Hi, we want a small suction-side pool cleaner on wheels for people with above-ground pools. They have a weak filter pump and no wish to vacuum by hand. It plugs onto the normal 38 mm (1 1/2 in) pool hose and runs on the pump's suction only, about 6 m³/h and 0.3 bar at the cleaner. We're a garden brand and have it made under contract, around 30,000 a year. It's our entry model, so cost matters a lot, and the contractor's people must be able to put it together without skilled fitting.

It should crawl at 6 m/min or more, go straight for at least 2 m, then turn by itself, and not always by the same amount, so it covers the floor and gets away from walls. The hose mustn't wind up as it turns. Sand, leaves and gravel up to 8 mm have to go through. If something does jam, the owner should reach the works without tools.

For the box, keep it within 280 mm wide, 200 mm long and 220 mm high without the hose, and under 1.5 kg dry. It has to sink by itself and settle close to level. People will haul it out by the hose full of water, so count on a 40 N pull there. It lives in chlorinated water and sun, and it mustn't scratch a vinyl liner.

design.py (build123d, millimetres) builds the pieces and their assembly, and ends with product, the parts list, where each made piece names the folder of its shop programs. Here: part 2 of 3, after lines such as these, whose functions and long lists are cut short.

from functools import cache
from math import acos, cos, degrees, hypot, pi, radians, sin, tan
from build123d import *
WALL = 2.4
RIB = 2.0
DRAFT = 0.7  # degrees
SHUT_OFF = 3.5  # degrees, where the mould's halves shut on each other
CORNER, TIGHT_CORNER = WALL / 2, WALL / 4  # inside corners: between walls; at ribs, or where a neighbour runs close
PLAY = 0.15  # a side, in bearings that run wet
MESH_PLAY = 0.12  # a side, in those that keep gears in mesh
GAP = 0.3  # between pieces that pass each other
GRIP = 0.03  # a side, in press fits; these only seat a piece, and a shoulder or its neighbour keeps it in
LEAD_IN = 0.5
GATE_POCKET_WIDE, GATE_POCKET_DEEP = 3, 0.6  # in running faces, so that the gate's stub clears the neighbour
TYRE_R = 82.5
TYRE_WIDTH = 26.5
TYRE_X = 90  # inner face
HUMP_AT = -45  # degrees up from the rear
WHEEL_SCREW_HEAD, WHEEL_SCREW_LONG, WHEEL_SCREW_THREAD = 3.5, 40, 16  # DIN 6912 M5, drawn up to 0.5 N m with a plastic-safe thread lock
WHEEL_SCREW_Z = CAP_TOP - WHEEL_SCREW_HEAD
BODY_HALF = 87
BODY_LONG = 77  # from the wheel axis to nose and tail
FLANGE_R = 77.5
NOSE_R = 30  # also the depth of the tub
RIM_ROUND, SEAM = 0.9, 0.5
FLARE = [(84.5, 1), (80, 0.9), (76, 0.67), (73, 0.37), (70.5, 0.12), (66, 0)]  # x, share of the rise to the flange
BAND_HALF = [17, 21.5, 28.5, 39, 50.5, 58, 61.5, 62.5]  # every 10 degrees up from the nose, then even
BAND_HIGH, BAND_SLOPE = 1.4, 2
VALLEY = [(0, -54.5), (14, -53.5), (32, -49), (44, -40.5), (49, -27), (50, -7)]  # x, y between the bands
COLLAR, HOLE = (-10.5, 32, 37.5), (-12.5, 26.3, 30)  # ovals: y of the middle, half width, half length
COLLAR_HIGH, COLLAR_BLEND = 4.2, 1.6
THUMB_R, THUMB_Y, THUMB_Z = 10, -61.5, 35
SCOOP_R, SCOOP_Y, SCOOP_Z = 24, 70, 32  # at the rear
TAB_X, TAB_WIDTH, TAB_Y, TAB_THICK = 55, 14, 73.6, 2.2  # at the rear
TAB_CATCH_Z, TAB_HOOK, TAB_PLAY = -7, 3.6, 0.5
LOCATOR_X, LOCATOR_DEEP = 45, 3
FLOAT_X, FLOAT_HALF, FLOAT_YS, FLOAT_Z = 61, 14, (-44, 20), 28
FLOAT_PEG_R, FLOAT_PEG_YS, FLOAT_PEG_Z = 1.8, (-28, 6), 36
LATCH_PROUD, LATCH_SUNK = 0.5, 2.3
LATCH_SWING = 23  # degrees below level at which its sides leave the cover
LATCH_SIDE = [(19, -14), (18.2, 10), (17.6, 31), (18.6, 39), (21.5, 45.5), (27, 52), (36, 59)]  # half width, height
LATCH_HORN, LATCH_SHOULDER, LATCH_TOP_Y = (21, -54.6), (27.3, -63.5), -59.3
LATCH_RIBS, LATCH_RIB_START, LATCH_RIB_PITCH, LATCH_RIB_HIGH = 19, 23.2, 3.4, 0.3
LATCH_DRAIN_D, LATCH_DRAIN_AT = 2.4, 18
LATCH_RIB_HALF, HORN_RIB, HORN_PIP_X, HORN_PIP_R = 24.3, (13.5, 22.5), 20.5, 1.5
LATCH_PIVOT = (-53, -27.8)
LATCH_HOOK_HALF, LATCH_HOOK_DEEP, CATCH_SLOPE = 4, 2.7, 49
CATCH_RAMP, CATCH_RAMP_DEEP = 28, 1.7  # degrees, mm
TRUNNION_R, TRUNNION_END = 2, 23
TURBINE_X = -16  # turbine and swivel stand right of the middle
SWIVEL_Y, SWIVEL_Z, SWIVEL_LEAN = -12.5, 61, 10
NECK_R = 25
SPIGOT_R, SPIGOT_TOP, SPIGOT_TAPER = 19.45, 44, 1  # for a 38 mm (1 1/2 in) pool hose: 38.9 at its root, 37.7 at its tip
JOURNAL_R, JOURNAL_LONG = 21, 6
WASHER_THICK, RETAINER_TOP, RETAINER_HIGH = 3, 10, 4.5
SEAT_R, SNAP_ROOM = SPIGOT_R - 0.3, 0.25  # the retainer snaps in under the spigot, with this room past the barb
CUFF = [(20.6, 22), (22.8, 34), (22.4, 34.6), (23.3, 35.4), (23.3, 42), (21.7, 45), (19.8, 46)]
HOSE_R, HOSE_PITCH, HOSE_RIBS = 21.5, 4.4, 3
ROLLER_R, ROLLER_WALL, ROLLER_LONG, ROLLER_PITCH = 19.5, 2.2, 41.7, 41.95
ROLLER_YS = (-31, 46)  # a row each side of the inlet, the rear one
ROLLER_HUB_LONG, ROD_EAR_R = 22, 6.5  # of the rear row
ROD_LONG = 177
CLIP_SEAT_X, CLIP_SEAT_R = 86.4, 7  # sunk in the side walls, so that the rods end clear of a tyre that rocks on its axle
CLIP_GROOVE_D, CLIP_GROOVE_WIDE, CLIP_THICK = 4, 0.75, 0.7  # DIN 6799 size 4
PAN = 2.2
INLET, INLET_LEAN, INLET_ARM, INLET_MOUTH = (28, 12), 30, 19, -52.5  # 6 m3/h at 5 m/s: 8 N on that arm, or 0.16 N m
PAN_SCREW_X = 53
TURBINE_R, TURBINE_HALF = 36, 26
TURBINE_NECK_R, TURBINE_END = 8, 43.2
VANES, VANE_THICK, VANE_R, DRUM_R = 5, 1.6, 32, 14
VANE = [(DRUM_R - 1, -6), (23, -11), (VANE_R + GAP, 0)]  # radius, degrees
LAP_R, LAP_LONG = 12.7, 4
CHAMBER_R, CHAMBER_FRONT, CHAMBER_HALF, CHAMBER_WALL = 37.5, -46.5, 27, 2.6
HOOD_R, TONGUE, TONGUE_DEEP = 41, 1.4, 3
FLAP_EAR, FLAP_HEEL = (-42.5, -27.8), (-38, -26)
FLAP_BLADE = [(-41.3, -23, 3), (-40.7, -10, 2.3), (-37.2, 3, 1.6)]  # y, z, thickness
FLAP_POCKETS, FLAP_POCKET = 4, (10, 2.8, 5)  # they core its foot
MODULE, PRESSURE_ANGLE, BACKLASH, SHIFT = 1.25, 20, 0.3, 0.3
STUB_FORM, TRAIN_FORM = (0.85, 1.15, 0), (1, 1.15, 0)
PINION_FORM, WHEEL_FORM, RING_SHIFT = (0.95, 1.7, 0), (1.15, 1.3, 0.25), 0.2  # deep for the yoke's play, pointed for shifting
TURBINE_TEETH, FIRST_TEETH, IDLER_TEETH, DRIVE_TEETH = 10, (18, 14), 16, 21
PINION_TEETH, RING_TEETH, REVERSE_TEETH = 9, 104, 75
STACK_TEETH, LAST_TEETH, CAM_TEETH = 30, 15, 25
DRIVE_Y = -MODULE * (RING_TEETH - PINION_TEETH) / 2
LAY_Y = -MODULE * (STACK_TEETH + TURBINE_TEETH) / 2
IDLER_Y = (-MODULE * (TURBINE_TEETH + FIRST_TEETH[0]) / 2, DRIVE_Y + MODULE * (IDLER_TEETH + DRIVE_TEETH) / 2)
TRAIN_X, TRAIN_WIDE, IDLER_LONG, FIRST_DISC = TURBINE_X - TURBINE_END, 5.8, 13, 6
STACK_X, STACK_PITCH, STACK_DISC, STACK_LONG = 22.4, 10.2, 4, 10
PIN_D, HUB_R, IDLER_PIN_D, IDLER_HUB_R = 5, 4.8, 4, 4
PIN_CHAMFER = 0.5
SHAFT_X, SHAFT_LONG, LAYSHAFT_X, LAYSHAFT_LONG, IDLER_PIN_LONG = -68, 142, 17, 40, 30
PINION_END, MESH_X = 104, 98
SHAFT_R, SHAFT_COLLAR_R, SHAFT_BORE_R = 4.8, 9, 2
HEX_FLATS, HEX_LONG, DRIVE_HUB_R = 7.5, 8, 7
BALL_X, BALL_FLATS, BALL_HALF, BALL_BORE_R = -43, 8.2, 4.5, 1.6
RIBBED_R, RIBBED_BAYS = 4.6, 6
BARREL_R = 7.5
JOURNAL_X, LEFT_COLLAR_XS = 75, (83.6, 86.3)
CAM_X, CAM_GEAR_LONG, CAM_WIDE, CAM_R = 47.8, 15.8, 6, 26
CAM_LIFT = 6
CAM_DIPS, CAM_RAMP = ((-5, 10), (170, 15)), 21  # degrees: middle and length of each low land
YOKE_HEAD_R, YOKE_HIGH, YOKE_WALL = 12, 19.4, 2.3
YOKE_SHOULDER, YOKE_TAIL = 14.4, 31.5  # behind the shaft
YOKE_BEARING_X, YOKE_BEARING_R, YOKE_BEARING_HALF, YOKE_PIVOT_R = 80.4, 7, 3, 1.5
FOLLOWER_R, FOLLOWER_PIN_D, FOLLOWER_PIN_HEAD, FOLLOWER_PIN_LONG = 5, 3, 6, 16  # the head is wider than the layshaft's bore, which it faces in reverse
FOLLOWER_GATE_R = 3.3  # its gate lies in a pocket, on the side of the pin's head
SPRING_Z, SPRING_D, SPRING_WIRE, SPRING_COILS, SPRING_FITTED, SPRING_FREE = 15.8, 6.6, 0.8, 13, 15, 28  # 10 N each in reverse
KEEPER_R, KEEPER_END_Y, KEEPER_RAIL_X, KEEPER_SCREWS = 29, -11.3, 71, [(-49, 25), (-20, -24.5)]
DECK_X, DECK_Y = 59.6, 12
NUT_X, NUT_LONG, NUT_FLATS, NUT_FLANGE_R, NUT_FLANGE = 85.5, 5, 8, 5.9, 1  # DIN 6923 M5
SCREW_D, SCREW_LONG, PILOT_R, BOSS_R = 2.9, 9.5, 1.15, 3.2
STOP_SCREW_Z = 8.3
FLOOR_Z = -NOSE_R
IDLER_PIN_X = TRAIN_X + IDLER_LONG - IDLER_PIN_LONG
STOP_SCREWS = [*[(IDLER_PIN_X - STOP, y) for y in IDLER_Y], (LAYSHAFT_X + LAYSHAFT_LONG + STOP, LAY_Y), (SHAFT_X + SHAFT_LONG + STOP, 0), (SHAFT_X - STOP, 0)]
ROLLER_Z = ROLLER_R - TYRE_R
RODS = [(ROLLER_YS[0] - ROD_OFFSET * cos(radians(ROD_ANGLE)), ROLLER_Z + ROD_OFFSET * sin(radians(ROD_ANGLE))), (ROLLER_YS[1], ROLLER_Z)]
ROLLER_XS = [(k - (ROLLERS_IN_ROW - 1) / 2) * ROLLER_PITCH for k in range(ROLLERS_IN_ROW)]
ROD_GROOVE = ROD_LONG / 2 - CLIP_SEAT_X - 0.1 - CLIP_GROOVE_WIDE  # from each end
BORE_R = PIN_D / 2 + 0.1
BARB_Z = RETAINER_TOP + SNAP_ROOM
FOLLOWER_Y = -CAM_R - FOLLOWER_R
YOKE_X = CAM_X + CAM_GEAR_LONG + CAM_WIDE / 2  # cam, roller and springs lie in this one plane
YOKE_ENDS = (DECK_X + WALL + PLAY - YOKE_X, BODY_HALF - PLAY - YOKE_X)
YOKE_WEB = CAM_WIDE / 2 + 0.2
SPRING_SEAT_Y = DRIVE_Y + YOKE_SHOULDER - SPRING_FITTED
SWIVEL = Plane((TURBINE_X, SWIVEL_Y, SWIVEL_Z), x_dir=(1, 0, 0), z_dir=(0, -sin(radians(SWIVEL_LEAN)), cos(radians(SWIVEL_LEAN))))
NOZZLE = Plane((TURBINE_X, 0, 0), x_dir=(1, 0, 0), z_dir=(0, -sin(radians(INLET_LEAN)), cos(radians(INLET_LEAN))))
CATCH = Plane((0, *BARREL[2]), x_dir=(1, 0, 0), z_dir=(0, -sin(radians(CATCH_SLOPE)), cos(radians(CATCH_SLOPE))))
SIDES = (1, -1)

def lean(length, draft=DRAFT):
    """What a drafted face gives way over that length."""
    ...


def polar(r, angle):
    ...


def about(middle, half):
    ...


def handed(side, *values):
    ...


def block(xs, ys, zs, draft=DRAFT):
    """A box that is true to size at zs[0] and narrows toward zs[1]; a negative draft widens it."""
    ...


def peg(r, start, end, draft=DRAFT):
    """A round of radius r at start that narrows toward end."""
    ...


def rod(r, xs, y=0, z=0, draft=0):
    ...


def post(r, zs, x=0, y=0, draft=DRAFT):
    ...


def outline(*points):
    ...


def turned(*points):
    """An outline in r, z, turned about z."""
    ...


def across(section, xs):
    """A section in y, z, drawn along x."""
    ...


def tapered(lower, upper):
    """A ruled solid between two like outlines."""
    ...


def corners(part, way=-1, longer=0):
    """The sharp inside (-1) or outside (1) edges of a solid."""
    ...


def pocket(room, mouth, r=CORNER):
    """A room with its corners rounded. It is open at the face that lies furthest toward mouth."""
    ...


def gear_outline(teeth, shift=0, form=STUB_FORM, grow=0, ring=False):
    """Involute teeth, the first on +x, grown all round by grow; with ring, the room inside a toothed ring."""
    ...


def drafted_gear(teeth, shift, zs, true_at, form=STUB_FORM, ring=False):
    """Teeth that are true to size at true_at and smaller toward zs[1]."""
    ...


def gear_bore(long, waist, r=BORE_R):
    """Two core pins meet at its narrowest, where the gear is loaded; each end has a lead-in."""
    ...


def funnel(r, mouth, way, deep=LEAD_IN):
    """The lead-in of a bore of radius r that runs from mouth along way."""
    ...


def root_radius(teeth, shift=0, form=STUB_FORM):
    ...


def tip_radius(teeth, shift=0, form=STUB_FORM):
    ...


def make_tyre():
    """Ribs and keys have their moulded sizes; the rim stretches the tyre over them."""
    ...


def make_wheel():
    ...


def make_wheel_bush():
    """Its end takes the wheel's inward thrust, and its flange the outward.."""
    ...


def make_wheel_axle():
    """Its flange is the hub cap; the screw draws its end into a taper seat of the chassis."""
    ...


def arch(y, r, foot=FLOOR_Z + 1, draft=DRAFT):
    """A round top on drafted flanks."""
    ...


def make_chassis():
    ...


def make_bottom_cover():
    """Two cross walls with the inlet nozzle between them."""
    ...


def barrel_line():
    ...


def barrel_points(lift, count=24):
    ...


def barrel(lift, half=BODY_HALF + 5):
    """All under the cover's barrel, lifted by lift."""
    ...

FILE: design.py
def cover_section(step):
    """The cover's wall in a plane through the wheel axis: flanges, flares, barrel and raised band."""
    angle = 10 * step
    way = Vector(polar(1, 180 - angle))
    r = BODY_LONG if angle in (0, 180) else barrel_line().find_intersection_points(Axis((0, 0, 0), way))[0].length
    rise, band = FLANGE_R - r, BAND_HALF[min(step, len(BAND_HALF) - 1)]
    high = min(BAND_HIGH, FLANGE_R - BODY_LONG + min(angle, 180 - angle) / 30)
    end = BODY_HALF - lean(FLANGE_R * way.Y)
    steep = rise / (FLANGE_R - 60)
    outer = [(x, r + rise * share) for x, share in FLARE]
    inner = [(x + steep * WALL * 2.6 * share * (1 - share) + steep * (1 - share), y - WALL * (1 - steep * 1.6 * share * (1 - share))) for (x, y), (_, share) in zip(outer, FLARE)]
    plane = Plane(x_dir=(1, 0, 0), origin=(0, 0, 0), z_dir=Vector(1, 0, 0).cross(Vector(0, way.X, way.Y)))
    level = [(-1, 0), (-1, 0)]
    with BuildLine() as wall:
        Line((0, r + high), (band - BAND_SLOPE / 2, r + high))
        Bezier((band - BAND_SLOPE / 2, r + high), (band, r + high), (band, r), (band + BAND_SLOPE / 2, r))
        Line((band + BAND_SLOPE / 2, r), outer[-1])
        Spline(outer, tangents=level)
        Line(outer[0], (end - RIM_ROUND, FLANGE_R))
        rim = RadiusArc((end - RIM_ROUND, FLANGE_R), (end, FLANGE_R - RIM_ROUND), RIM_ROUND)
        Polyline(rim @ 1, (end, FLANGE_R - WALL), inner[0])
        Spline(inner, tangents=level)
        Line(inner[-1], (0, r - WALL))
        mirror(about=Plane.YZ)
    return plane * Wire(wall.edges())


def latch_sides(grow):
    """The latch's width, drawn out along the way that it swings."""
    y, z = polar(1, LATCH_SWING)
    plane = Plane((0, -100 * y, -100 * z), x_dir=(1, 0, 0), z_dir=(0, -y, -z))
    with BuildPart() as prism:
        with BuildSketch(plane):
            with BuildLine():
                right, left = [Spline([(side * (w + grow), v - grow / 2) for w, v in LATCH_SIDE]) for side in SIDES]
                Line(right @ 0, left @ 0)
                Line(right @ 1, left @ 1)
            make_face()
        extrude(amount=-85)
    return prism.part


def latch_horns(grow):
    """The latch's upper end in plan: two horns, with a hollow between them."""
    (hx, hy), (sx, sy) = LATCH_HORN, LATCH_SHOULDER
    hx, hy, sx = hx + grow / 2, hy + grow, sx + 1.2 * grow
    with BuildPart() as prism:
        with BuildSketch(Plane.XY.offset(-3)) as plan:
            with BuildLine():
                top = ThreePointArc((hx, hy), (0, LATCH_TOP_Y + grow), (-hx, hy))
                Polyline(top @ 1, (-2 * sx + hx, 2 * sy - hy), (-2 * sx + hx, -85), (2 * sx - hx, -85), (2 * sx - hx, 2 * sy - hy), top @ 0)
            make_face()
            fillet(plan.vertices().group_by(Axis.Y)[-1], 1 + grow)
        extrude(amount=55)
    return prism.part


def bowl(r, y, z, corner):
    """A dent that opens upward, its floor at z."""
    with BuildPart() as dent:
        add(post(r, (z, z + 30), 0, y, -2))
        fillet(dent.edges().sort_by(Axis.Z)[0], corner)
    return dent.part


def oval(sizes, grow, zs, draft):
    """An upright oval round the swivel."""
    y, wide, long = sizes
    ends = []
    for z in zs:
        more = grow - lean(z - zs[0], draft)
        ends.append(Pos(TURBINE_X, y, z) * Rot(0, 0, 90) * Face(Wire.make_ellipse(long + more, wide + more)))
    return tapered(*ends)


@cache
def make_top_cover():
    mid_wall, outside = barrel(-WALL / 2, 50), barrel(0.05, 55)
    thumb_z = THUMB_Z - THUMB_R
    with BuildPart() as valley:
        with BuildSketch(Plane.XY.offset(-2)):
            with BuildLine():
                front = Spline([(-x, y) for x, y in VALLEY[:0:-1]] + VALLEY, tangents=[(0, -1), (0, 1)])
                Polyline(front @ 1, (VALLEY[-1][0], 90), (-VALLEY[-1][0], 90), front @ 0)
            make_face()
            with Locations((0, THUMB_Y)):
                Circle(THUMB_R + WALL, mode=Mode.SUBTRACT)
        extrude(amount=70)
        add(outside, mode=Mode.SUBTRACT)
    with BuildPart() as collar:
        add(oval(COLLAR, 0.5, (35, 70), 3) & barrel(COLLAR_HIGH))
        fillet(collar.faces().sort_by(Axis.Z)[-1].edges(), 1.6)
        add(barrel(-WALL / 2), mode=Mode.SUBTRACT)
    with BuildPart() as cover:
        add(Solid.make_loft([cover_section(step) for step in range(19)]))
        add(valley.part, mode=Mode.SUBTRACT)
        # Collar round the swivel
        add(collar.part)
        fillet(cover.edges(Select.NEW), COLLAR_BLEND)
        add(pocket(oval(COLLAR, -RIB, (35, 70), 3) & barrel(COLLAR_HIGH - WALL), (0, 0, -1)), mode=Mode.SUBTRACT)
        add(oval(HOLE, -GAP, (35, 70), -DRAFT), mode=Mode.SUBTRACT)
        # Bed of the latch, with the thumb dent that it hooks into
        add(((latch_sides(GAP + PAN) & latch_horns(GAP + PAN)) & mid_wall) - barrel(-LATCH_SUNK - PAN) - block((-50, 50), (-90, 0), (-5, 0), 0))
        add(bowl(THUMB_R + PAN, THUMB_Y, thumb_z - PAN, THUMB_R + PAN - 2) & mid_wall)
        add((latch_sides(GAP + 0.1) & latch_horns(GAP + 0.1)) - barrel(-LATCH_SUNK), mode=Mode.SUBTRACT)
        add(bowl(THUMB_R, THUMB_Y, thumb_z, THUMB_R - 2) & (CATCH * block((-20, 20), (0, 60), (-30, 40), 0)), mode=Mode.SUBTRACT)
        # A ramp on the dent's edge springs the latch's hook over it
        run = CATCH_RAMP_DEEP / tan(radians(CATCH_RAMP))
        ramp = outline((-2 * run, CATCH_RAMP_DEEP - LATCH_SUNK), (run / 4, -1.25 * CATCH_RAMP_DEEP - LATCH_SUNK), (run / 4, CATCH_RAMP_DEEP - LATCH_SUNK))
        add(CATCH * across(ramp, about(0, LATCH_HOOK_HALF + 2 * GAP)), mode=Mode.SUBTRACT)
        # Finger scoop at the rear
        add(bowl(SCOOP_R + PAN, SCOOP_Y, SCOOP_Z - PAN, 4 + PAN) & mid_wall)
        fillet([edge for edge in corners(cover.part) if (edge.center() - (0, SCOOP_Y, SCOOP_Z)).length < SCOOP_R + WALL + GAP], CORNER)
        add(bowl(SCOOP_R, SCOOP_Y, SCOOP_Z, 4), mode=Mode.SUBTRACT)
        # Two hooks reach through the chassis's tail; the cover comes off them by sliding forward
        hook, tip = TAB_CATCH_Z - TAB_PLAY, TAB_Y + TAB_HOOK
        tab = outline(
            (TAB_Y - TAB_THICK, hook - WALL - GAP), (tip - 1, hook - WALL - GAP), (tip, hook - WALL + 1), (tip, hook - lean(TAB_HOOK)),
            (TAB_Y, hook), (TAB_Y, 0), (TAB_Y + 2, 0), (TAB_Y + 1, 10), (TAB_Y - TAB_THICK - lean(30), 18),
        )
        tab = tab.fillet_2d(TIGHT_CORNER, tab.vertices().filter_by_position(Axis.X, TAB_Y - PLAY, TAB_Y + PLAY))
        nose = WALL + 0.1 - BODY_LONG
        locator = outline((nose + 2, -LOCATOR_DEEP), (nose + 0.5, -LOCATOR_DEEP), (nose, 0), (nose - 1, 0), (nose + 1, 11), (nose + 2.3, 13))
        for side in SIDES:
            add(across(locator, about(side * LOCATOR_X, RIB)) & block(about(side * LOCATOR_X, RIB / 2), (-90, -60), (15, -15)))
            add(across(tab, about(side * TAB_X, TAB_WIDTH)) & block(about(side * TAB_X, TAB_WIDTH / 2), (60, 90), (19, -15)))
            add([post(FLOAT_PEG_R, (FLOAT_PEG_Z, FLANGE_R), side * FLOAT_X, y, -DRAFT) & barrel(-WALL / 2) for y in FLOAT_PEG_YS])
            # A rib on each side holds the turbine cover down
            rib = block(about(TURBINE_X + side * (CHAMBER_HALF + 1.1), 1.1), about(CHAMBER_FRONT + HOOD_R, 7), (HOOD_R + CHAMBER_WALL + 0.05, 65), -DRAFT)
            add(rib & barrel(COLLAR_HIGH - WALL + 0.5, 50) - oval(HOLE, GAP, (35, 70), 0))
    return cover.part


@cache
def make_float():
    """A foam block high on each side, a little ahead of the axle, makes the cleaner sink level.."""
    with BuildPart() as body:
        add(block(about(0, FLOAT_HALF), FLOAT_YS, (FLOAT_Z, FLANGE_R), 1) & barrel(-WALL - 0.1))
        add([post(FLOAT_PEG_R - GAP, (FLOAT_PEG_Z - 1, FLANGE_R), 0, y, -DRAFT) for y in FLOAT_PEG_YS], mode=Mode.SUBTRACT)
    return body.part


def strap_line(lift):
    """The line of the latch, from under the nose to above its horns."""
    nose = [Vector(NOSE_R - BODY_LONG, 0) + Vector(polar(NOSE_R + lift, a)) for a in range(270, 180, -15)]
    return Edge.make_spline(nose + barrel_points(lift)[:8])


@cache
def make_latch():
    outer, inner = strap_line(LATCH_PROUD), strap_line(0.2 - LATCH_SUNK)
    with BuildSketch() as section:
        with BuildLine():
            add([outer, inner])
            Line(outer @ 0, inner @ 0)
            Line(outer @ 1, inner @ 1)
        make_face()
    sides, horns = latch_sides(0), latch_horns(0)
    upper = block((-50, 50), (-30, LATCH_SHOULDER[1] - 3), (0, 51), 0)
    places = [(LATCH_RIB_START + k * LATCH_RIB_PITCH) / outer.length for k in range(LATCH_RIBS + 2)]
    *crests, pip = [(outer @ at, outer % at, (outer % at).rotate(Axis.Z, 90)) for at in places]
    with BuildPart() as ribs:
        for k, (middle, up, out) in enumerate(crests):
            with BuildSketch(mode=Mode.PRIVATE) as rib:
                with BuildLine():
                    crest = ThreePointArc(middle - up * 1.4 - out * 0.2, middle + out * LATCH_RIB_HIGH, middle + up * 1.4 - out * 0.2)
                    Line(crest @ 1, crest @ 0)
                make_face()
            spans = [about(0, LATCH_RIB_HALF)] if k < LATCH_RIBS else [handed(side, *HORN_RIB) for side in SIDES]
            add([across(rib.sketch, xs) for xs in spans])
        add(latch_sides(-2.5), mode=Mode.INTERSECT)
        middle, up, out = pip
        centre = middle - up / 2 - out * (HORN_PIP_R - 0.2)
        add([Solid.make_sphere(HORN_PIP_R, Plane((side * HORN_PIP_X, centre.X, centre.Y), z_dir=(0, out.X, out.Y)), angle1=45) for side in SIDES])
    with BuildPart() as latch:
        add(across(section.sketch, (-40, 40)) & sides)
        add([upper - horns, block((-50, 50), (LATCH_PIVOT[0], 0), (-40, 0), 0)], mode=Mode.SUBTRACT)
        add(ribs.part)
        drain, inward = outer @ (LATCH_DRAIN_AT / outer.length), Vector(0, *polar(1, LATCH_SWING))
        mouth = Vector(0, drain.X, drain.Y)
        add(peg(LATCH_DRAIN_D / 2, mouth - inward * 2, mouth + inward * 6, -2 * DRAFT), mode=Mode.SUBTRACT)
        y, z = LATCH_PIVOT
        add(rod(TRUNNION_R, about(0, TRUNNION_END), y, z))
        add(across(outline((y, z), (y, z + TRUNNION_R - 0.05), (y - 7, z + TRUNNION_R + 0.1)), about(0, TRUNNION_END)) & sides)
        # The hook drops over the front edge of the thumb dent.
        root, tip = 0.8 - LATCH_SUNK, -LATCH_SUNK - LATCH_HOOK_DEEP
        add(CATCH * across(outline((0, root), (0, tip), (1.2, tip), (3, root)), about(0, LATCH_HOOK_HALF)))
    return latch.part


# Turbine cover and swivel


def hood(grow):
    """The section of the turbine cover. Its rear leans with the swivel, so that it leaves the mould."""
    rear, front, front_y = CHAMBER_R + grow, HOOD_R + grow, CHAMBER_FRONT + HOOD_R
    slope, bend = SWIVEL_LEAN + 1, degrees(acos((HOOD_R - CHAMBER_R) / -front_y))
    with BuildSketch() as section:
        with BuildLine():
            back = RadiusArc(polar(rear, slope), polar(rear, bend), -rear)
            start = Vector(front_y, 0) + Vector(polar(front, bend))
            crown = ThreePointArc(start, (front_y, front), (front_y - front, 0))
            Line(back @ 1, start)
            Polyline(crown @ 1, (front_y - front, -5), (rear / cos(radians(slope)) + lean(5, slope), -5), back @ 0)
        make_face()
    return section.sketch


def rotor_notches():
    r, slope = TURBINE_NECK_R + GAP, SWIVEL_LEAN + 1
    with BuildSketch() as notch:
        Circle(r)
        Polygon((-r + 0.2, 0), (0, -r), (r / cos(radians(slope)) + lean(5, slope), -5), polar(r, slope), align=None)
        Rectangle(2 * r, 5, align=(Align.CENTER, Align.MAX))
    return across(notch.sketch, about(TURBINE_X, 40))


@cache
def make_turbine_cover():
    slope = SWIVEL_LEAN + 1
    front, rear = CHAMBER_FRONT - TONGUE, CHAMBER_R + WALL
    with BuildPart() as cover:
        add(across(hood(CHAMBER_WALL), about(TURBINE_X, 40)) & block(about(TURBINE_X, CHAMBER_HALF + CHAMBER_WALL), (-60, 60), (0, 50)))
        add(SWIVEL * post(NECK_R, (0, -40), draft=-1))
        fillet(corners(cover.part), CORNER)
        tongue = outline((front, 0.5), (front, 0), (front + lean(1.8, slope), -1.8), (front + 12, 0.2 - TONGUE_DEEP), (rear, 0.2 - TONGUE_DEEP), (rear, 0.5))
        add(across(tongue, about(TURBINE_X, CHAMBER_HALF + TONGUE + GRIP + lean(TONGUE_DEEP) / 2)))
        chamber = across(hood(0), about(TURBINE_X, 40)) & block(about(TURBINE_X, CHAMBER_HALF + lean(5)), (-60, 60), (-5, 50))
        add(pocket(chamber, (0, 0, -1)), mode=Mode.SUBTRACT)
        bore = JOURNAL_R + PLAY
        add(SWIVEL * turned((0, 1), (bore + 0.1, 1), (bore, -JOURNAL_LONG), (NECK_R - PAN, -JOURNAL_LONG), (NECK_R - PAN + lean(40, 1), -46), (0, -46)), mode=Mode.SUBTRACT)
        add(rotor_notches(), mode=Mode.SUBTRACT)
    return cover.part


def spigot_radius(z):
    return SPIGOT_R - lean(z - RETAINER_TOP, SPIGOT_TAPER)


@cache
def make_swivel_tube():
    flange_r, under = NECK_R - PAN - GAP, -JOURNAL_LONG - 0.2
    shoulder, top_r = WASHER_THICK + 0.1, spigot_radius(SPIGOT_TOP)
    with BuildPart() as tube:
        add(turned(
            (JOURNAL_R - WALL, under - RIB), (flange_r, under - RIB), (flange_r, under), (JOURNAL_R, under), (JOURNAL_R - 0.1, -0.2),
            (SPIGOT_R + 0.65, -0.2), (SPIGOT_R + 0.6, shoulder), (SEAT_R + lean(7), shoulder), (SEAT_R, BARB_Z), (spigot_radius(BARB_Z), BARB_Z),
            (top_r, SPIGOT_TOP), (top_r - WALL, SPIGOT_TOP), (SPIGOT_R - WALL + 0.2, -1), (JOURNAL_R - WALL - 0.2, -3),
        ))
        chamfer(tube.edges().group_by(Axis.Z)[-1], 0.6)
    return tube.part


@cache
def make_swivel_washer():
    with BuildPart() as washer:
        with BuildSketch():
            Circle(NECK_R)
            Circle(SPIGOT_R + 0.8, mode=Mode.SUBTRACT)
        extrude(amount=WASHER_THICK)
        chamfer(washer.edges().filter_by(GeomType.CIRCLE).group_by(SortBy.RADIUS)[-1], 0.5)
    return washer.part


@cache
def make_swivel_retainer():
    bottom, seat_r, outer_r = WASHER_THICK + 0.1, SEAT_R + lean(7) - GRIP, NECK_R - 0.2
    skirt, roof = RETAINER_TOP - RETAINER_HIGH, RETAINER_TOP - RIB
    with BuildPart() as ring:
        add(turned(
            (seat_r, bottom), (seat_r + 2.1, bottom), (seat_r + 2.2, roof), (outer_r - 1.9, roof), (outer_r - 1.8, skirt),
            (outer_r, skirt), (outer_r - 0.1, RETAINER_TOP), (seat_r - lean(7), RETAINER_TOP),
        ))
        fillet(ring.edges().group_by(Axis.Z)[-1].sort_by(SortBy.RADIUS)[-1], 0.5)
    return ring.part


@cache
def make_leader_hose():
    """The 38 mm cuff, as it lies on the taper, and the first corrugations of the 360 mm leader."""
    (_, mouth), (valley_r, start) = CUFF[0], CUFF[-1]
    end, bore = start + HOSE_RIBS * HOSE_PITCH, spigot_radius(SPIGOT_TOP) - GRIP
    with BuildPart() as hose:
        with BuildSketch(Plane.XZ):
            with BuildLine():
                Polyline((valley_r, end), (bore, end), (bore, SPIGOT_TOP), (spigot_radius(mouth) - GRIP, mouth), *CUFF)
                for z in [start + k * HOSE_PITCH for k in range(HOSE_RIBS)]:
                    Line((valley_r, z), (valley_r, z + 0.8))
                    ThreePointArc((valley_r, z + 0.8), (HOSE_R, z + 0.4 + HOSE_PITCH / 2), (valley_r, z + HOSE_PITCH))
            make_face()
        revolve(axis=Axis.Z)
    return hose.part


# Turbine


def vane_outline(grow):
    """A vane, hollow toward the oncoming water."""
    with BuildSketch() as vane:
        with BuildLine():
            faces = [ThreePointArc([Vector(polar(*p)) + Vector(0, t) for p in VANE]) for t in about(0, VANE_THICK / 2 + grow)]
            Line(faces[0] @ 0, faces[1] @ 0)
            Line(faces[0] @ 1, faces[1] @ 1)
        make_face()
        Circle(VANE_R - GAP + grow, mode=Mode.INTERSECT)
        fillet(vane.vertices().sort_by_distance((0, 0))[-2:], VANE_THICK / 4)
    return vane.sketch


def turbine_half(teeth_end):
    """From the middle seam to the end of its hub."""
    disc, neck_top = TURBINE_HALF - WALL, CHAMBER_HALF + CHAMBER_WALL + 0.4
    with BuildPart() as half:
        add(turned(
            (DRUM_R - WALL, 0), (DRUM_R - 0.2, 0), (DRUM_R + 0.1, disc), (TURBINE_R - RIB - 0.2, disc), (TURBINE_R - RIB, disc - 3), (TURBINE_R - 0.1, disc - 3),
            (TURBINE_R, disc), (TURBINE_R - 0.1, TURBINE_HALF), (TURBINE_NECK_R, TURBINE_HALF), (TURBINE_NECK_R - 0.1, neck_top),
            (BORE_R, neck_top), (BORE_R, neck_top - 1), (TURBINE_NECK_R - WALL - 0.1, neck_top - 3), (TURBINE_NECK_R - WALL, disc), (DRUM_R - WALL - 0.3, disc),
        ))
        vane = tapered(vane_outline(0), Pos(0, 0, disc + 1) * vane_outline(lean(disc, 1.2)))
        with PolarLocations(0, VANES):
            add(vane)
        fillet(corners(half.part), VANE_THICK / 2)
        add(drafted_gear(TURBINE_TEETH, SHIFT, (neck_top, teeth_end), teeth_end - 4))
        add(post(HUB_R, (neck_top, TURBINE_END)))
        add([post(BORE_R, (TURBINE_END, disc), draft=-DRAFT), funnel(BORE_R, (0, 0, TURBINE_END), (0, 0, -1))], mode=Mode.SUBTRACT)
    return half.part


def lap(grow, long):
    """The keyed lap that joins the two drums."""
    with BuildPart() as ring:
        add(post(LAP_R + grow, (0, -long)))
        with PolarLocations(LAP_R, VANES, VANE[0][1]):
            add(block(about(0, WALL), about(0, RIB / 2 + grow), (0, -long - 1), -DRAFT), mode=Mode.SUBTRACT)
    return ring.part


@cache
def make_left_turbine_half():
    with BuildPart() as half:
        add(turbine_half(TURBINE_END))
        add(lap(GRIP, LAP_LONG) - post(DRUM_R - WALL, (0, -LAP_LONG), draft=-DRAFT))
    return half.part


@cache
def make_right_turbine_half():
    """Its vanes stand midway between those of the left half, so that the jet always meets one."""
    with BuildPart() as half:
        add(mirror(turbine_half(TURBINE_END - IDLER_LONG + FIRST_DISC - 1.3), Plane.XY, mode=Mode.PRIVATE), rotation=(0, 0, 180 / VANES))
        add(lap(0, LAP_LONG + GAP), mode=Mode.SUBTRACT)
    return half.part


@cache
def make_flap():
    """A lip with a clamped foot: its own spring holds the water on the vanes, and stones and leaves bend it aside.."""
    wall, heel, root_z = CHAMBER_FRONT + 0.45, FLAP_HEEL[0] - 0.05, FLAP_BLADE[0][1]
    with BuildSketch() as section:
        with BuildLine():
            front, rear = [ThreePointArc([(y + side * thick / 2, z) for y, z, thick in FLAP_BLADE]) for side in (-1, 1)]
            Line(front @ 1, rear @ 1)
            Polyline(rear @ 0, (heel, FLAP_HEEL[1]), (heel, FLOOR_Z + 0.05), (FLAP_EAR[0], FLOOR_Z), (wall, FLOOR_Z + 0.05), (wall, root_z - GAP), front @ 0)
        make_face()
    with BuildPart() as flap:
        add(across(section.sketch, about(0, CHAMBER_HALF - 0.8)))
        add(rod(TRUNNION_R, about(0, CHAMBER_HALF + TONGUE - GAP), *FLAP_EAR))
        with Locations(Plane.XZ.offset(-wall) * Pos(0, FLAP_HEEL[1] - 0.6)):
            with GridLocations(FLAP_POCKET[0] + RIB, 0, FLAP_POCKETS, 1):
                add(block(about(0, FLAP_POCKET[0] / 2), about(0, FLAP_POCKET[1] / 2), (0, -FLAP_POCKET[2])), mode=Mode.SUBTRACT)
    return flap.part


# Wheel drive


def groove(inner_r, outer_r, deep):
    """A ring that is cored out of a gear's back."""
    ring = turned((inner_r - 0.1, 0), (outer_r, 0), (outer_r - lean(deep), deep), (inner_r - 0.1 + lean(deep), deep))
    return pocket(ring, (0, 0, -1), min(CORNER, 0.4 * (outer_r - inner_r)))

@cache
def make_first_idler():
    """The turbine drives its large row, and its small row drives the idler."""
    large, small = FIRST_TEETH
    with BuildPart() as idler:
        extrude(gear_outline(large, -SHIFT, TRAIN_FORM), FIRST_DISC)
        extrude(Pos(0, 0, FIRST_DISC) * gear_outline(small, 0, TRAIN_FORM), IDLER_LONG - FIRST_DISC)
        add(groove(IDLER_HUB_R, root_radius(small) - 1.5, IDLER_LONG - WALL), mode=Mode.SUBTRACT)
        add(gear_bore(IDLER_LONG, FIRST_DISC, IDLER_PIN_D / 2 + 0.1), mode=Mode.SUBTRACT)
    return idler.part


@cache
def make_idler():
    with BuildPart() as idler:
        extrude(gear_outline(IDLER_TEETH, 0, TRAIN_FORM), TRAIN_WIDE)
        add(post(IDLER_HUB_R, (TRAIN_WIDE, IDLER_LONG)))
        add(groove(IDLER_HUB_R, root_radius(IDLER_TEETH) - RIB, TRAIN_WIDE - WALL), mode=Mode.SUBTRACT)
        add(gear_bore(IDLER_LONG, TRAIN_WIDE / 2, IDLER_PIN_D / 2 + 0.1), mode=Mode.SUBTRACT)
    return idler.part


@cache
def make_drive_gear():
    """The right shaft is pressed to the floor of one hexagon; the left shaft's ball end sits in the other."""
    floor, top = BALL_X - BALL_HALF - GAP - TRAIN_X, BALL_X + BALL_HALF + 1 - TRAIN_X
    with BuildPart() as gear:
        extrude(gear_outline(DRIVE_TEETH, 0, TRAIN_FORM), TRAIN_WIDE)
        add(post(DRIVE_HUB_R, (TRAIN_WIDE, top)))
        fillet(corners(gear.part).filter_by(GeomType.CIRCLE), CORNER)
        add(groove(DRIVE_HUB_R, root_radius(DRIVE_TEETH) - RIB, TRAIN_WIDE - WALL), mode=Mode.SUBTRACT)
        with BuildSketch():
            RegularPolygon(HEX_FLATS / 2 - GRIP, 6, major_radius=False)
        extrude(amount=HEX_LONG, mode=Mode.SUBTRACT)
        with BuildSketch(Plane.XY.offset(floor)):
            RegularPolygon(BALL_FLATS / 2 + PLAY, 6, major_radius=False)
        add(pocket(extrude(amount=top - floor, taper=-DRAFT, mode=Mode.PRIVATE), (0, 0, 1), TIGHT_CORNER), mode=Mode.SUBTRACT)
        add([funnel(HEX_FLATS / 2, (0, 0, 0), (0, 0, 1), 1), funnel(BALL_FLATS / 2, (0, 0, top), (0, 0, -1), 1.2)], mode=Mode.SUBTRACT)
    return gear.part


def pinion(start, side):
    """The wheel's end of a drive shaft, along z; a lead-in guides the wheel on."""
    end, tip_r = side * PINION_END, tip_radius(PINION_TEETH, SHIFT, PINION_FORM)
    blank = turned((0, start), (tip_r + 1, start), (tip_r + 1, end - side * 2), (tip_r - 1, end), (0, end))
    return drafted_gear(PINION_TEETH, SHIFT, (start, end), side * MESH_X, PINION_FORM) & blank


@cache
def make_right_shaft():
    """Along z from the wheel's end."""
    collar, end = -BODY_HALF - GAP, TRAIN_X + HEX_LONG
    with BuildPart() as shaft:
        with BuildSketch(Plane.XY.offset(TRAIN_X)):
            RegularPolygon(HEX_FLATS / 2, 6, major_radius=False)
        extrude(amount=HEX_LONG)
        chamfer(shaft.edges().group_by(Axis.Z)[-1], LEAD_IN)
        add(post(SHAFT_R, (collar, TRAIN_X)))
        add(post(SHAFT_COLLAR_R, (collar, collar - RIB), draft=0))
        add(pinion(collar - RIB, -1))
        add([post(SHAFT_BORE_R, (end, collar + RIB)), post(SHAFT_BORE_R, (-PINION_END, collar))], mode=Mode.SUBTRACT)
    return shaft.part


@cache
def make_drive_bearing():
    long = BODY_HALF - DECK_X - WALL
    with BuildPart() as bearing:
        add(post(BARREL_R + GRIP, (long, 0), draft=-DRAFT))
        add(post(SHAFT_R + MESH_PLAY, (-GAP, long)), mode=Mode.SUBTRACT)
        chamfer(bearing.edges().filter_by(GeomType.CIRCLE), 0.4)
        # A flat on its unloaded side keeps the gate off the barrel.
        add(block((GATE_POCKET_DEEP - BARREL_R, 2 * BARREL_R), about(0, 2 * BARREL_R), (long + GAP, -GAP), -DRAFT), mode=Mode.INTERSECT)
    return bearing.part


@cache
def make_left_shaft():
    """Along x: ball end, ribbed shank, journal, collar and pinion. All up to the collar passes through its bearing."""
    first, last = BALL_X + BALL_HALF + 4, JOURNAL_X + 1
    with BuildPart() as shaft:
        for x, flats in zip((BALL_X - BALL_HALF, BALL_X, BALL_X + BALL_HALF), (BALL_FLATS - 2, BALL_FLATS, BALL_FLATS - 2)):
            with BuildSketch(Plane.YZ.offset(x)):
                RegularPolygon(flats / 2, 6, major_radius=False)
        loft()
        add(rod(BALL_FLATS / 2 - 1.1, (BALL_X, first)))
        ribs = [block((first, last), about(0, WALL / 2), (0, side * (RIBBED_R - 0.2))) for side in SIDES]
        add(ribs + [block((first, last), about(0, RIBBED_R - 0.2), about(0, WALL / 2), 0)])
        bay = (JOURNAL_X - first) / RIBBED_BAYS
        for x in [first + k * bay for k in range(RIBBED_BAYS)]:
            add([rod(RIBBED_R, about(x, RIB)) & block(about(x, RIB / 2), (-9, 9), (0, side * 9)) for side in SIDES])
        add(rod(SHAFT_R, (JOURNAL_X, LEFT_COLLAR_XS[0] + 1)))
        add(Plane.YZ.rotated((180, 0, 0)) * pinion(LEFT_COLLAR_XS[0] + 1, 1))
        add([rod(SHAFT_COLLAR_R, (JOURNAL_X, BODY_HALF)) & block(LEFT_COLLAR_XS, (-12, 12), (0, side * 12)) for side in SIDES])
        add([rod(SHAFT_BORE_R, (PINION_END, JOURNAL_X + RIB), draft=DRAFT), rod(BALL_BORE_R, (BALL_X - BALL_HALF, first - RIB), draft=2)], mode=Mode.SUBTRACT)
    return shaft.part


# Steering


STACK_WEB_R = root_radius(STACK_TEETH, -SHIFT) - RIB


def compound_gear(pinion_teeth, shift):
    with BuildPart() as gear:
        extrude(gear_outline(STACK_TEETH, -SHIFT), STACK_DISC)
        extrude(Pos(0, 0, STACK_DISC) * gear_outline(pinion_teeth, shift), STACK_LONG - STACK_DISC)
        add(groove(HUB_R, STACK_WEB_R, STACK_DISC - WALL), mode=Mode.SUBTRACT)
        # The gate lies in a pocket of the rim, where nothing rubs on it.
        add(post(GATE_POCKET_WIDE / 2, (0, GATE_POCKET_DEEP), STACK_WEB_R + GAP, draft=20), mode=Mode.SUBTRACT)
        add(gear_bore(STACK_LONG, STACK_DISC), mode=Mode.SUBTRACT)
    return gear.part


@cache
def make_reduction_gear():
    return compound_gear(TURBINE_TEETH, SHIFT)


@cache
def make_last_gear():
    with BuildPart() as gear:
        add(compound_gear(LAST_TEETH, SHIFT))
        add(groove(HUB_R, root_radius(LAST_TEETH, SHIFT) - 1.7, STACK_LONG - WALL), mode=Mode.SUBTRACT)
    return gear.part


def cam_outline(inset):
    """High lands for straight runs, and two low lands of unlike length for unlike turns."""
    high, low = CAM_R - inset, CAM_R - CAM_LIFT - inset
    with BuildSketch() as cam:
        with BuildLine():
            for (middle, long), (following, next_long) in zip(CAM_DIPS, (CAM_DIPS[1], (CAM_DIPS[0][0] + 360, CAM_DIPS[0][1]))):
                start, end = middle + long / 2 + CAM_RAMP, following - next_long / 2 - CAM_RAMP
                dip = ThreePointArc([polar(low, middle + k * long / 2) for k in (-1, 0, 1)])
                land = ThreePointArc([polar(high, a) for a in (start, (start + end) / 2, end)])
                Line(dip @ 1, land @ 0)
                Line(land @ 1, polar(low, end + CAM_RAMP))
        make_face()
        fillet(cam.vertices(), FOLLOWER_R + 0.5)
    return cam.sketch


@cache
def make_cam():
    top, hollow_r = CAM_GEAR_LONG + CAM_WIDE, root_radius(CAM_TEETH, -SHIFT) - RIB
    with BuildPart() as cam:
        add(drafted_gear(CAM_TEETH, -SHIFT, (CAM_GEAR_LONG, 0), 3))
        add(tapered(Pos(0, 0, CAM_GEAR_LONG) * cam_outline(-lean(CAM_WIDE) / 2), Pos(0, 0, top) * cam_outline(lean(CAM_WIDE) / 2)))
        fillet(corners(cam.part).group_by(Axis.Z)[-1], TIGHT_CORNER)
        add(pocket(tapered(Pos(0, 0, CAM_GEAR_LONG + WALL) * cam_outline(RIB + 0.1), Pos(0, 0, top) * cam_outline(RIB)), (0, 0, 1)), mode=Mode.SUBTRACT)
        hub = post(HUB_R + 0.2, (1, top))
        add(hub)
        add(pocket(post(hollow_r, (WALL, top), draft=-DRAFT) - hub, (0, 0, 1)), mode=Mode.SUBTRACT)
        add(gear_bore(top, CAM_GEAR_LONG), mode=Mode.SUBTRACT)
    return cam.part


def yoke_outline(inset):
    """x runs rearward from the shaft; the hollow tail clears the cam."""
    head, high, shoulder, tail = YOKE_HEAD_R - inset, YOKE_HIGH - inset, YOKE_SHOULDER + inset, YOKE_TAIL - min(inset, 1)
    with BuildSketch() as plan:
        with BuildLine():
            crown = ThreePointArc((0, head), (-head, 0), (0, -head))
            Polyline(crown @ 1, (shoulder, -head), (shoulder, -high), (tail, -high), (tail, high), (shoulder, high), (shoulder, head), crown @ 0)
        make_face()
        with Locations((-DRIVE_Y - CAM_LIFT, 0)):
            Circle(CAM_R + 1 + inset, mode=Mode.SUBTRACT)
    return plan.sketch


def yoke_recess(way):
    """It is cored from the cam's side (-1) or the wheel's side (1), down to the web."""
    floor, mouth = (YOKE_WEB + WALL, YOKE_ENDS[1]) if way > 0 else (YOKE_WEB, YOKE_ENDS[0])
    recess = pocket(tapered(Pos(0, 0, floor) * yoke_outline(YOKE_WALL), Pos(0, 0, mouth) * yoke_outline(YOKE_WALL - lean(mouth - floor))), (0, 0, way))
    return [recess] if way > 0 else [recess, post(FOLLOWER_R + 0.6, (floor, mouth), FOLLOWER_Y - DRIVE_Y, draft=-SHUT_OFF)]


@cache
def make_yoke_bearing():
    """It swivels in the yoke as the left shaft swings about its ball end."""
    with BuildPart() as bearing:
        add([post(YOKE_BEARING_R, (0, side * YOKE_BEARING_HALF)) for side in SIDES])
        for r, end in ((YOKE_PIVOT_R + 1, YOKE_HEAD_R - YOKE_WALL - GAP), (YOKE_PIVOT_R, YOKE_HEAD_R - 2 * GAP)):
            add(peg(r, (0, -end, 0), (0, end, 0), 0))
        add(Pos(0, 0, -YOKE_BEARING_HALF) * gear_bore(2 * YOKE_BEARING_HALF, YOKE_BEARING_HALF, SHAFT_R + MESH_PLAY), mode=Mode.SUBTRACT)
    return bearing.part


@cache
def make_yoke():
    """It slides between the back of its housing and the keeper."""
    roller_x, pin_end = FOLLOWER_Y - DRIVE_Y, FOLLOWER_PIN_LONG - CAM_WIDE / 2 + 1
    # The bearing's pivots slide into these slots, and the shaft's collar keeps them in.
    slots = Pos(0, 0, YOKE_BEARING_X - YOKE_X) * Rot(180, 0, 90) * across(arch(0, YOKE_PIVOT_R + 0.1, -YOKE_HEAD_R), about(0, YOKE_HEAD_R + 0.5))
    with BuildPart() as yoke:
        add([tapered(yoke_outline(0), Pos(0, 0, z) * yoke_outline(lean(z))) for z in YOKE_ENDS])
        add([*yoke_recess(1), *yoke_recess(-1), slots], mode=Mode.SUBTRACT)
        add(post(SHAFT_R + 1.5, (0, YOKE_ENDS[1]), draft=-DRAFT), mode=Mode.SUBTRACT)
        for side in SIDES:
            add(peg(SPRING_D / 2 - SPRING_WIRE - 0.2, (YOKE_SHOULDER + 1, side * SPRING_Z, 0), (YOKE_SHOULDER + 2 - SPRING_FITTED, side * SPRING_Z, 0), 1))
        add(post(FOLLOWER_PIN_D / 2 + RIB, (YOKE_WEB, pin_end), roller_x))
        add(post(FOLLOWER_PIN_D / 2 - GRIP, (0, pin_end), roller_x, draft=0), mode=Mode.SUBTRACT)
    return yoke.part


@cache
def make_yoke_keeper():
    """It shuts the steering housing against grit, holds yoke and left shaft in, and guides the yoke's head. z runs outward from the chassis."""
    head, high = YOKE_HEAD_R - lean(YOKE_ENDS[1]) + PLAY, YOKE_HIGH + 0.5
    front, rear = SPRING_SEAT_Y + GAP, DRIVE_Y + YOKE_SHOULDER
    lug, swing = DRIVE_Y + YOKE_TAIL + CAM_LIFT, CAM_LIFT * (BODY_HALF + PAN - BALL_X) / (YOKE_BEARING_X - BALL_X)
    deep, nose_y = KEEPER_RAIL_X - BODY_HALF, NOSE_R - BODY_LONG
    with BuildPart() as keeper:
        with BuildSketch() as plate:
            with Locations((nose_y, 0)):
                Circle(KEEPER_R)
                Rectangle(KEEPER_END_Y - nose_y, 2 * KEEPER_R, align=(Align.MIN, Align.CENTER))
            fillet(plate.vertices().group_by(Axis.X)[-1], BOSS_R)
            with Locations((DRIVE_Y + swing / 2, 0)):
                SlotCenterToCenter(swing, 2 * (tip_radius(PINION_TEETH, SHIFT, PINION_FORM) + 2 * GAP), mode=Mode.SUBTRACT)
            with Locations(KEEPER_SCREWS):
                Circle(SCREW_D / 2 + 0.1, mode=Mode.SUBTRACT)
        extrude(amount=PAN)
        for side in SIDES:
            # The rail ends the yoke's forward travel, and the lug its rearward.
            add(block((front, rear), handed(side, head, high), (0, deep)))
            add(pocket(block((front + WALL, rear - WALL), handed(side, head + WALL, high + WALL), (0, deep - 1), -DRAFT), (0, 0, -1)), mode=Mode.SUBTRACT)
            add(block((lug, lug + WALL), handed(side, SPRING_Z, YOKE_HIGH), (0, -SCREW_LONG / 2)))
    return keeper.part


@cache
def make_cam_roller():
    with BuildPart() as roller:
        add(post(FOLLOWER_R, (0, CAM_WIDE)))
        add(post(FOLLOWER_PIN_D / 2 + 0.1, (0, CAM_WIDE), draft=0), mode=Mode.SUBTRACT)
        chamfer(roller.edges().filter_by(GeomType.CIRCLE), LEAD_IN)
        add(post(GATE_POCKET_WIDE / 3, (0, GATE_POCKET_DEEP), FOLLOWER_GATE_R, draft=20), mode=Mode.SUBTRACT)
    return roller.part


def roller_pin_profile():
    r, head_r, under, top = FOLLOWER_PIN_D / 2, FOLLOWER_PIN_HEAD / 2, -0.1, -1.1
    return [(0, top), (head_r - LEAD_IN, top), (head_r, top + LEAD_IN), (head_r, under), (r, under), (r, FOLLOWER_PIN_LONG - 0.4), (r - 0.3, FOLLOWER_PIN_LONG), (0, FOLLOWER_PIN_LONG)]


@cache
def make_roller_pin():
    with BuildPart() as pin:
        add(turned(*roller_pin_profile()))
    return pin.part


@cache
def make_spring():
    with BuildPart() as spring:
        with BuildSketch():
            Circle(SPRING_D / 2)
            Circle(SPRING_D / 2 - SPRING_WIRE, mode=Mode.SUBTRACT)
        extrude(amount=SPRING_FITTED)
    return spring.part


# Rollers, shafts and bought parts


@cache
def make_roller():
    half, bore = ROLLER_LONG / 2, ROLLER_R - ROLLER_WALL
    give = lean(half, 0.55)
    with BuildPart() as roller:
        add(turned((bore + give, -half), (ROLLER_R - give, -half), (ROLLER_R, 0), (ROLLER_R - give, half), (bore + give, half), (bore, 0)))
        ends = roller.edges().group_by(Axis.Z)
        fillet(ends[0] + ends[-1], 0.4)
        add(block(about(ROLLER_R, 2 * WALL), about(0, GATE_POCKET_WIDE / 2), (GATE_POCKET_DEEP - half, -half - GAP), -45), mode=Mode.SUBTRACT)
    return roller.part


@cache
def make_rear_roller():
    """Its hub turns on the rod, and so carries the drive's reaction to the floor.."""
    half = ROLLER_HUB_LONG / 2
    with BuildPart() as roller:
        add(make_roller())
        add(post(ROLLER_R - 1, about(0, RIB / 2), draft=0))
        add([post(HUB_R + 0.2, (0, side * half)) for side in SIDES])
        fillet(corners(roller.part).filter_by(GeomType.CIRCLE), RIB / 2)
        add(Pos(0, 0, -half) * gear_bore(ROLLER_HUB_LONG, half, PIN_D / 2 + PLAY), mode=Mode.SUBTRACT)
    return roller.part


@cache
def make_pin(long, d=PIN_D):
    """A stainless pin, from z = 0 up: ISO 2338 in the short lengths."""
    with BuildPart() as pin:
        Cylinder(d / 2, long, align=(Align.CENTER, Align.CENTER, Align.MIN))
        chamfer(pin.edges().filter_by(GeomType.CIRCLE), PIN_CHAMFER * d / PIN_D)
    return pin.part


def make_turbine_shaft():
    return make_pin(SHAFT_LONG)


@cache
def make_roller_rod():
    with BuildPart() as bar:
        add(make_pin(ROD_LONG))
        for z in (ROD_GROOVE, ROD_LONG - ROD_GROOVE - CLIP_GROOVE_WIDE):
            add(turned((CLIP_GROOVE_D / 2, z), (PIN_D, z), (PIN_D, z + CLIP_GROOVE_WIDE), (CLIP_GROOVE_D / 2, z + CLIP_GROOVE_WIDE)), mode=Mode.SUBTRACT)
    return bar.part


@cache
def make_clip():
    with BuildPart() as clip:
        with BuildSketch():
            Circle(4.5)
            Circle(CLIP_GROOVE_D / 2, mode=Mode.SUBTRACT)
            Polygon((0, 0), (1.1, -1.67), (5, -1.67), (5, 1.67), (1.1, 1.67), align=None, mode=Mode.SUBTRACT)
        extrude(amount=CLIP_THICK)
    return clip.part


@cache
def make_wheel_screw():
    with BuildPart() as screw:
        add(turned((0, -WHEEL_SCREW_LONG), (1.9, -WHEEL_SCREW_LONG), (2.5, 0.6 - WHEEL_SCREW_LONG), (2.5, 0), (4.25, 0), (4.25, WHEEL_SCREW_HEAD - 0.3), (3.95, WHEEL_SCREW_HEAD), (0, WHEEL_SCREW_HEAD)))
        with BuildSketch(Plane.XY.offset(WHEEL_SCREW_HEAD - 2.5)):
            RegularPolygon(2, 6, major_radius=False)
        extrude(amount=2.5, mode=Mode.SUBTRACT)
    return screw.part


@cache
def make_wheel_nut():
    with BuildPart() as nut:
        with BuildSketch():
            RegularPolygon(NUT_FLATS / 2, 6, major_radius=False, rotation=30)
        extrude(amount=NUT_LONG)
        add(turned((0, 0), (NUT_FLANGE_R, 0), (NUT_FLANGE_R, NUT_FLANGE), (NUT_FLATS / 2 - 0.1, NUT_FLANGE + 0.7), (0, NUT_FLANGE + 0.7)))
        Hole(2.5)
    return nut.part


@cache
def make_screw():
    with BuildPart() as screw:
        add(turned((0, -SCREW_LONG), (0.3, -SCREW_LONG), (SCREW_D / 2, 2.3 - SCREW_LONG), (SCREW_D / 2, 0), (2.75, 0), (2.75, 1.4), (1.8, 2.4), (0, 2.4)))
        with BuildSketch(Plane.XY.offset(1)):
            Rectangle(3, 0.7)
            Rectangle(0.7, 3)
        extrude(amount=2, mode=Mode.SUBTRACT)
    return screw.part


def on_axle(x=0, y=0, z=0):
    return Pos(x, y, TYRE_R + z)


def along(x, y=0, z=0, turn=0, way=1):
    """A round piece with its z along +x (or -x), turned about it."""
    return on_axle(x, y, z) * Plane((0, 0, 0), x_dir=(0, way, 0), z_dir=(way, 0, 0)).location * Rot(0, 0, turn)


if __name__ == "__main__":
    swivel = on_axle() * SWIVEL.location
    half_tooth = 180 / TURBINE_TEETH
    stack_shift = STACK_PITCH / 2 - 0.1
    cam_turn = 360 / CAM_TEETH * 17
    wheels = [along(TYRE_X), along(-TYRE_X, way=-1, turn=-90)]
    assembly = Compound(children=[
        on_axle() * make_chassis(),  # Chassis-1
        on_axle() * make_bottom_cover(),  # Bottom cover-1
        on_axle() * make_top_cover(),  # Top cover-1
        on_axle() * make_latch(),  # Latch-1
        on_axle() * make_turbine_cover(),  # Turbine cover-1
        swivel * make_swivel_tube(),  # Swivel tube-1
        swivel * make_swivel_washer(),  # Swivel washer-1
        swivel * make_swivel_retainer(),  # Swivel retainer-1
        swivel * make_leader_hose(),  # Leader hose-1
        *[on_axle(side * FLOAT_X) * make_float() for side in SIDES],  # Float
        along(TURBINE_X, turn=half_tooth) * make_left_turbine_half(),  # Left turbine half-1
        along(TURBINE_X, turn=half_tooth) * make_right_turbine_half(),  # Right turbine half-1
        on_axle(TURBINE_X) * make_flap(),  # Flap-1
        along(SHAFT_X) * make_turbine_shaft(),  # Turbine shaft-1
        along(TRAIN_X + IDLER_LONG, IDLER_Y[0], way=-1) * make_first_idler(),  # First idler-1
        along(TRAIN_X, IDLER_Y[1], turn=180 / IDLER_TEETH) * make_idler(),  # Idler-1
        *[along(IDLER_PIN_X, y) * make_pin(IDLER_PIN_LONG, IDLER_PIN_D) for y in IDLER_Y],  # Idler pin
        along(TRAIN_X, DRIVE_Y) * make_drive_gear(),  # Drive gear-1
        along(0, DRIVE_Y, turn=180) * make_right_shaft(),  # Right shaft-1
        along(-BODY_HALF, DRIVE_Y) * make_drive_bearing(),  # Drive bearing-1
        on_axle(0, DRIVE_Y) * make_left_shaft(),  # Left shaft-1
        along(LAYSHAFT_X, LAY_Y) * make_pin(LAYSHAFT_LONG),  # Layshaft-1
        along(STACK_X, LAY_Y) * make_reduction_gear(),  # Reduction gear-1
        along(STACK_X + stack_shift, turn=half_tooth) * make_reduction_gear(),  # Reduction gear-2
        along(STACK_X + STACK_PITCH, LAY_Y) * make_reduction_gear(),  # Reduction gear-3
        along(STACK_X + STACK_PITCH + stack_shift, turn=half_tooth) * make_reduction_gear(),  # Reduction gear-4
        along(STACK_X + 2 * STACK_PITCH, LAY_Y) * make_last_gear(),  # Last gear-1
        along(CAM_X, turn=cam_turn) * make_cam(),  # Cam-1
        along(YOKE_X, DRIVE_Y) * make_yoke(),  # Yoke-1
        along(YOKE_BEARING_X, DRIVE_Y) * make_yoke_bearing(),  # Yoke bearing-1
        along(BODY_HALF) * make_yoke_keeper(),  # Yoke keeper-1
        along(CAM_X + CAM_GEAR_LONG, FOLLOWER_Y) * make_cam_roller(),  # Cam roller-1
        along(CAM_X + CAM_GEAR_LONG, FOLLOWER_Y) * make_roller_pin(),  # Roller pin-1
        *[on_axle(YOKE_X, SPRING_SEAT_Y, side * SPRING_Z) * Rot(-90, 0, 0) * make_spring() for side in SIDES],  # Spring
        *[place * make_wheel() for place in wheels],  # Wheel
        *[place * Rot(0, 0, HUMP_AT) * make_tyre() for place in wheels],  # Tyre
        *[along(side * TYRE_X, way=side) * make_wheel_bush() for side in SIDES],  # Wheel bush
        *[along(side * TYRE_X, way=side) * make_wheel_axle() for side in SIDES],  # Wheel axle
        *[along(side * (TYRE_X + WHEEL_SCREW_Z), way=side) * make_wheel_screw() for side in SIDES],  # Wheel screw
        *[along(side * NUT_X, way=-side) * make_wheel_nut() for side in SIDES],  # Wheel nut
        *[along(x, ROLLER_YS[0], ROLLER_Z) * make_roller() for x in ROLLER_XS],  # Roller
        *[along(x, ROLLER_YS[1], ROLLER_Z) * make_rear_roller() for x in ROLLER_XS],  # Rear roller
        *[along(-ROD_LONG / 2, *at) * make_roller_rod() for at in RODS],  # Roller rod
        *[along(side * (CLIP_SEAT_X + 0.12), *at, 90, side) * make_clip() for at in RODS for side in SIDES],  # Clip
        *[on_axle(*at, STOP_SCREW_Z) * make_screw() for at in STOP_SCREWS],  # Screw
        *[along(BODY_HALF + PAN, *at) * make_screw() for at in KEEPER_SCREWS],  # Screw
        *[on_axle(side * PAN_SCREW_X, 0, FLOOR_Z - PAN) * Rot(180, 0, 0) * make_screw() for side in SIDES],  # Screw
    ])

    def axis_at(x, y=0, z=0):
        return [x, y, TYRE_R + z]

    def hinge(name, x, y=0, z=0, on="chassis", **more):
        return {"name": name, "type": "hinge", "on": on, "moves": name, "at": axis_at(x, y, z), "axis": [1, 0, 0], **more}

    def mesh(follows, drive, ratio, *between):
        return {"follows": follows, "drive": drive, "ratio": ratio, "between": list(between)}

    def made(name, material, finish, **more):
        return {name: {"folder": name.lower().replace(" ", "_"), "material": material, "finish": finish, **more}}

    def put(copies, way, travel):
        return {"put": copies if isinstance(copies, list) else [copies], "from": list(way), "travel": travel}

    def meshed(gear, side):
        """Lowered beside its mate and rolled into mesh, down into its cradle."""
        return {"put": [gear], "path": [[0, side * 2.7, 0.9], [0, 0, 60]]}

    ACETAL, STAINLESS = "acetal (POM)", "stainless steel 316"
    BLUE, GREY, DARK, WHITE, BLACK = "#55aef2 plastic", "#7d7d7d plastic", "#58595b plastic", "white plastic", "black plastic"
    UP, DOWN, LEFT, RIGHT = (0, 0, 1), (0, 0, -1), (1, 0, 0), (-1, 0, 0)
    hose_way = list(SWIVEL.z_dir)
    stage = -TURBINE_TEETH / STACK_TEETH
    swing = degrees(1 / (YOKE_BEARING_X - BALL_X))  # of the left shaft, for each mm of the yoke
    train = TURBINE_TEETH / FIRST_TEETH[0] * FIRST_TEETH[1] / DRIVE_TEETH
    front_rollers, rear_rollers = [{f"{row} roller {k + 1}": x for k, x in enumerate(ROLLER_XS)} for row in ("front", "rear")]
    wheel_x = TYRE_X + TYRE_WIDTH / 2
    cam_clear, springs_free = CAM_X + CAM_GEAR_LONG + CAM_WIDE + GAP - YOKE_X - YOKE_ENDS[0], SPRING_FREE - SPRING_FITTED
    inlet_mouth = on_axle() * NOZZLE.location * Pos(0, -INLET_ARM, INLET_MOUTH + 5)
    RUN = 46 * 360

    def rolled(turbine):
        wheel = turbine * train * PINION_TEETH / RING_TEETH
        return {name: round(wheel * TYRE_R / ROLLER_R) for name in front_rollers | rear_rollers}

    product = {
        "name": "Suction-side pool cleaner",
        "yearly": 30000,
        "pieces": {
            **made("Chassis", "ABS", GREY),
            **made("Bottom cover", "ABS", DARK),
            **made("Top cover", "ASA", BLUE),
            **made("Latch", ACETAL, BLUE),
            **made("Turbine cover", "ABS", DARK),
            **made("Swivel tube", ACETAL, GREY),
            **made("Swivel washer", "HDPE", GREY),
            **made("Swivel retainer", ACETAL, GREY),
            **made("Float", "foam", BLACK),
            **made("Left turbine half", ACETAL, WHITE),
            **made("Right turbine half", ACETAL, WHITE),
            **made("Flap", "TPU", BLACK),
            **made("Turbine shaft", STAINLESS, "stainless steel"),
            **made("First idler", ACETAL, WHITE),
            **made("Idler", ACETAL, WHITE),
            **made("Drive gear", ACETAL, WHITE),
            **made("Right shaft", "PBT-GF30", BLACK),
            **made("Left shaft", "PBT-GF30", BLACK),
            **made("Drive bearing", ACETAL, WHITE),
            **made("Reduction gear", ACETAL, WHITE),
            **made("Last gear", ACETAL, DARK),
            **made("Cam", ACETAL, DARK),
            **made("Yoke", ACETAL, WHITE),
            **made("Yoke bearing", ACETAL, WHITE),
            **made("Yoke keeper", "ABS", GREY),
            **made("Cam roller", ACETAL, WHITE),
            **made("Roller pin", STAINLESS, "stainless steel"),
            **made("Spring", "stainless steel 304", "stainless steel"),
            **made("Wheel", "ABS", "#727272 plastic"),
            **made("Tyre", "rubber EPDM", "black rubber"),
            **made("Wheel bush", ACETAL, WHITE),
            **made("Wheel axle", "PBT-GF30", DARK),
            **made("Roller", ACETAL, GREY),  # it sinks
            **made("Rear roller", ACETAL, GREY),
            **made("Roller rod", STAINLESS, "stainless steel"),
            "Leader hose": {"bought": "pool cleaner leader hose 38 mm, cuff end", "material": "LDPE", "finish": "#a6a7ab plastic", "grams": 14},
            "Idler pin": {"bought": f"ISO2338 {IDLER_PIN_D}x{IDLER_PIN_LONG}", "material": STAINLESS, "finish": "stainless steel"},
            "Layshaft": {"bought": f"ISO2338 {PIN_D}x{LAYSHAFT_LONG}", "material": STAINLESS, "finish": "stainless steel"},
            "Wheel screw": {
                "bought": f"low-head socket screw DIN 6912 M5x{WHEEL_SCREW_LONG}", "material": STAINLESS, "finish": "stainless steel", "grams": 7,
                "threads": [{"male": True, "d": 5, "pitch": 0.8, "from": [0, 0, WHEEL_SCREW_THREAD - WHEEL_SCREW_LONG], "to": [0, 0, -WHEEL_SCREW_LONG]}],
            },
            "Wheel nut": {
                "bought": "flange nut DIN 6923 M5", "material": STAINLESS, "finish": "stainless steel", "grams": 2,
                "threads": [{"male": False, "d": 5, "pitch": 0.8, "from": [0, 0, 0], "to": [0, 0, NUT_LONG]}],
            },
            "Screw": {"bought": f"TAPPING {SCREW_D}x{SCREW_LONG}", "material": STAINLESS, "finish": "stainless steel"},
            "Clip": {"bought": f"DIN6799 {CLIP_GROOVE_D}", "material": STAINLESS, "finish": "stainless steel"},
        },
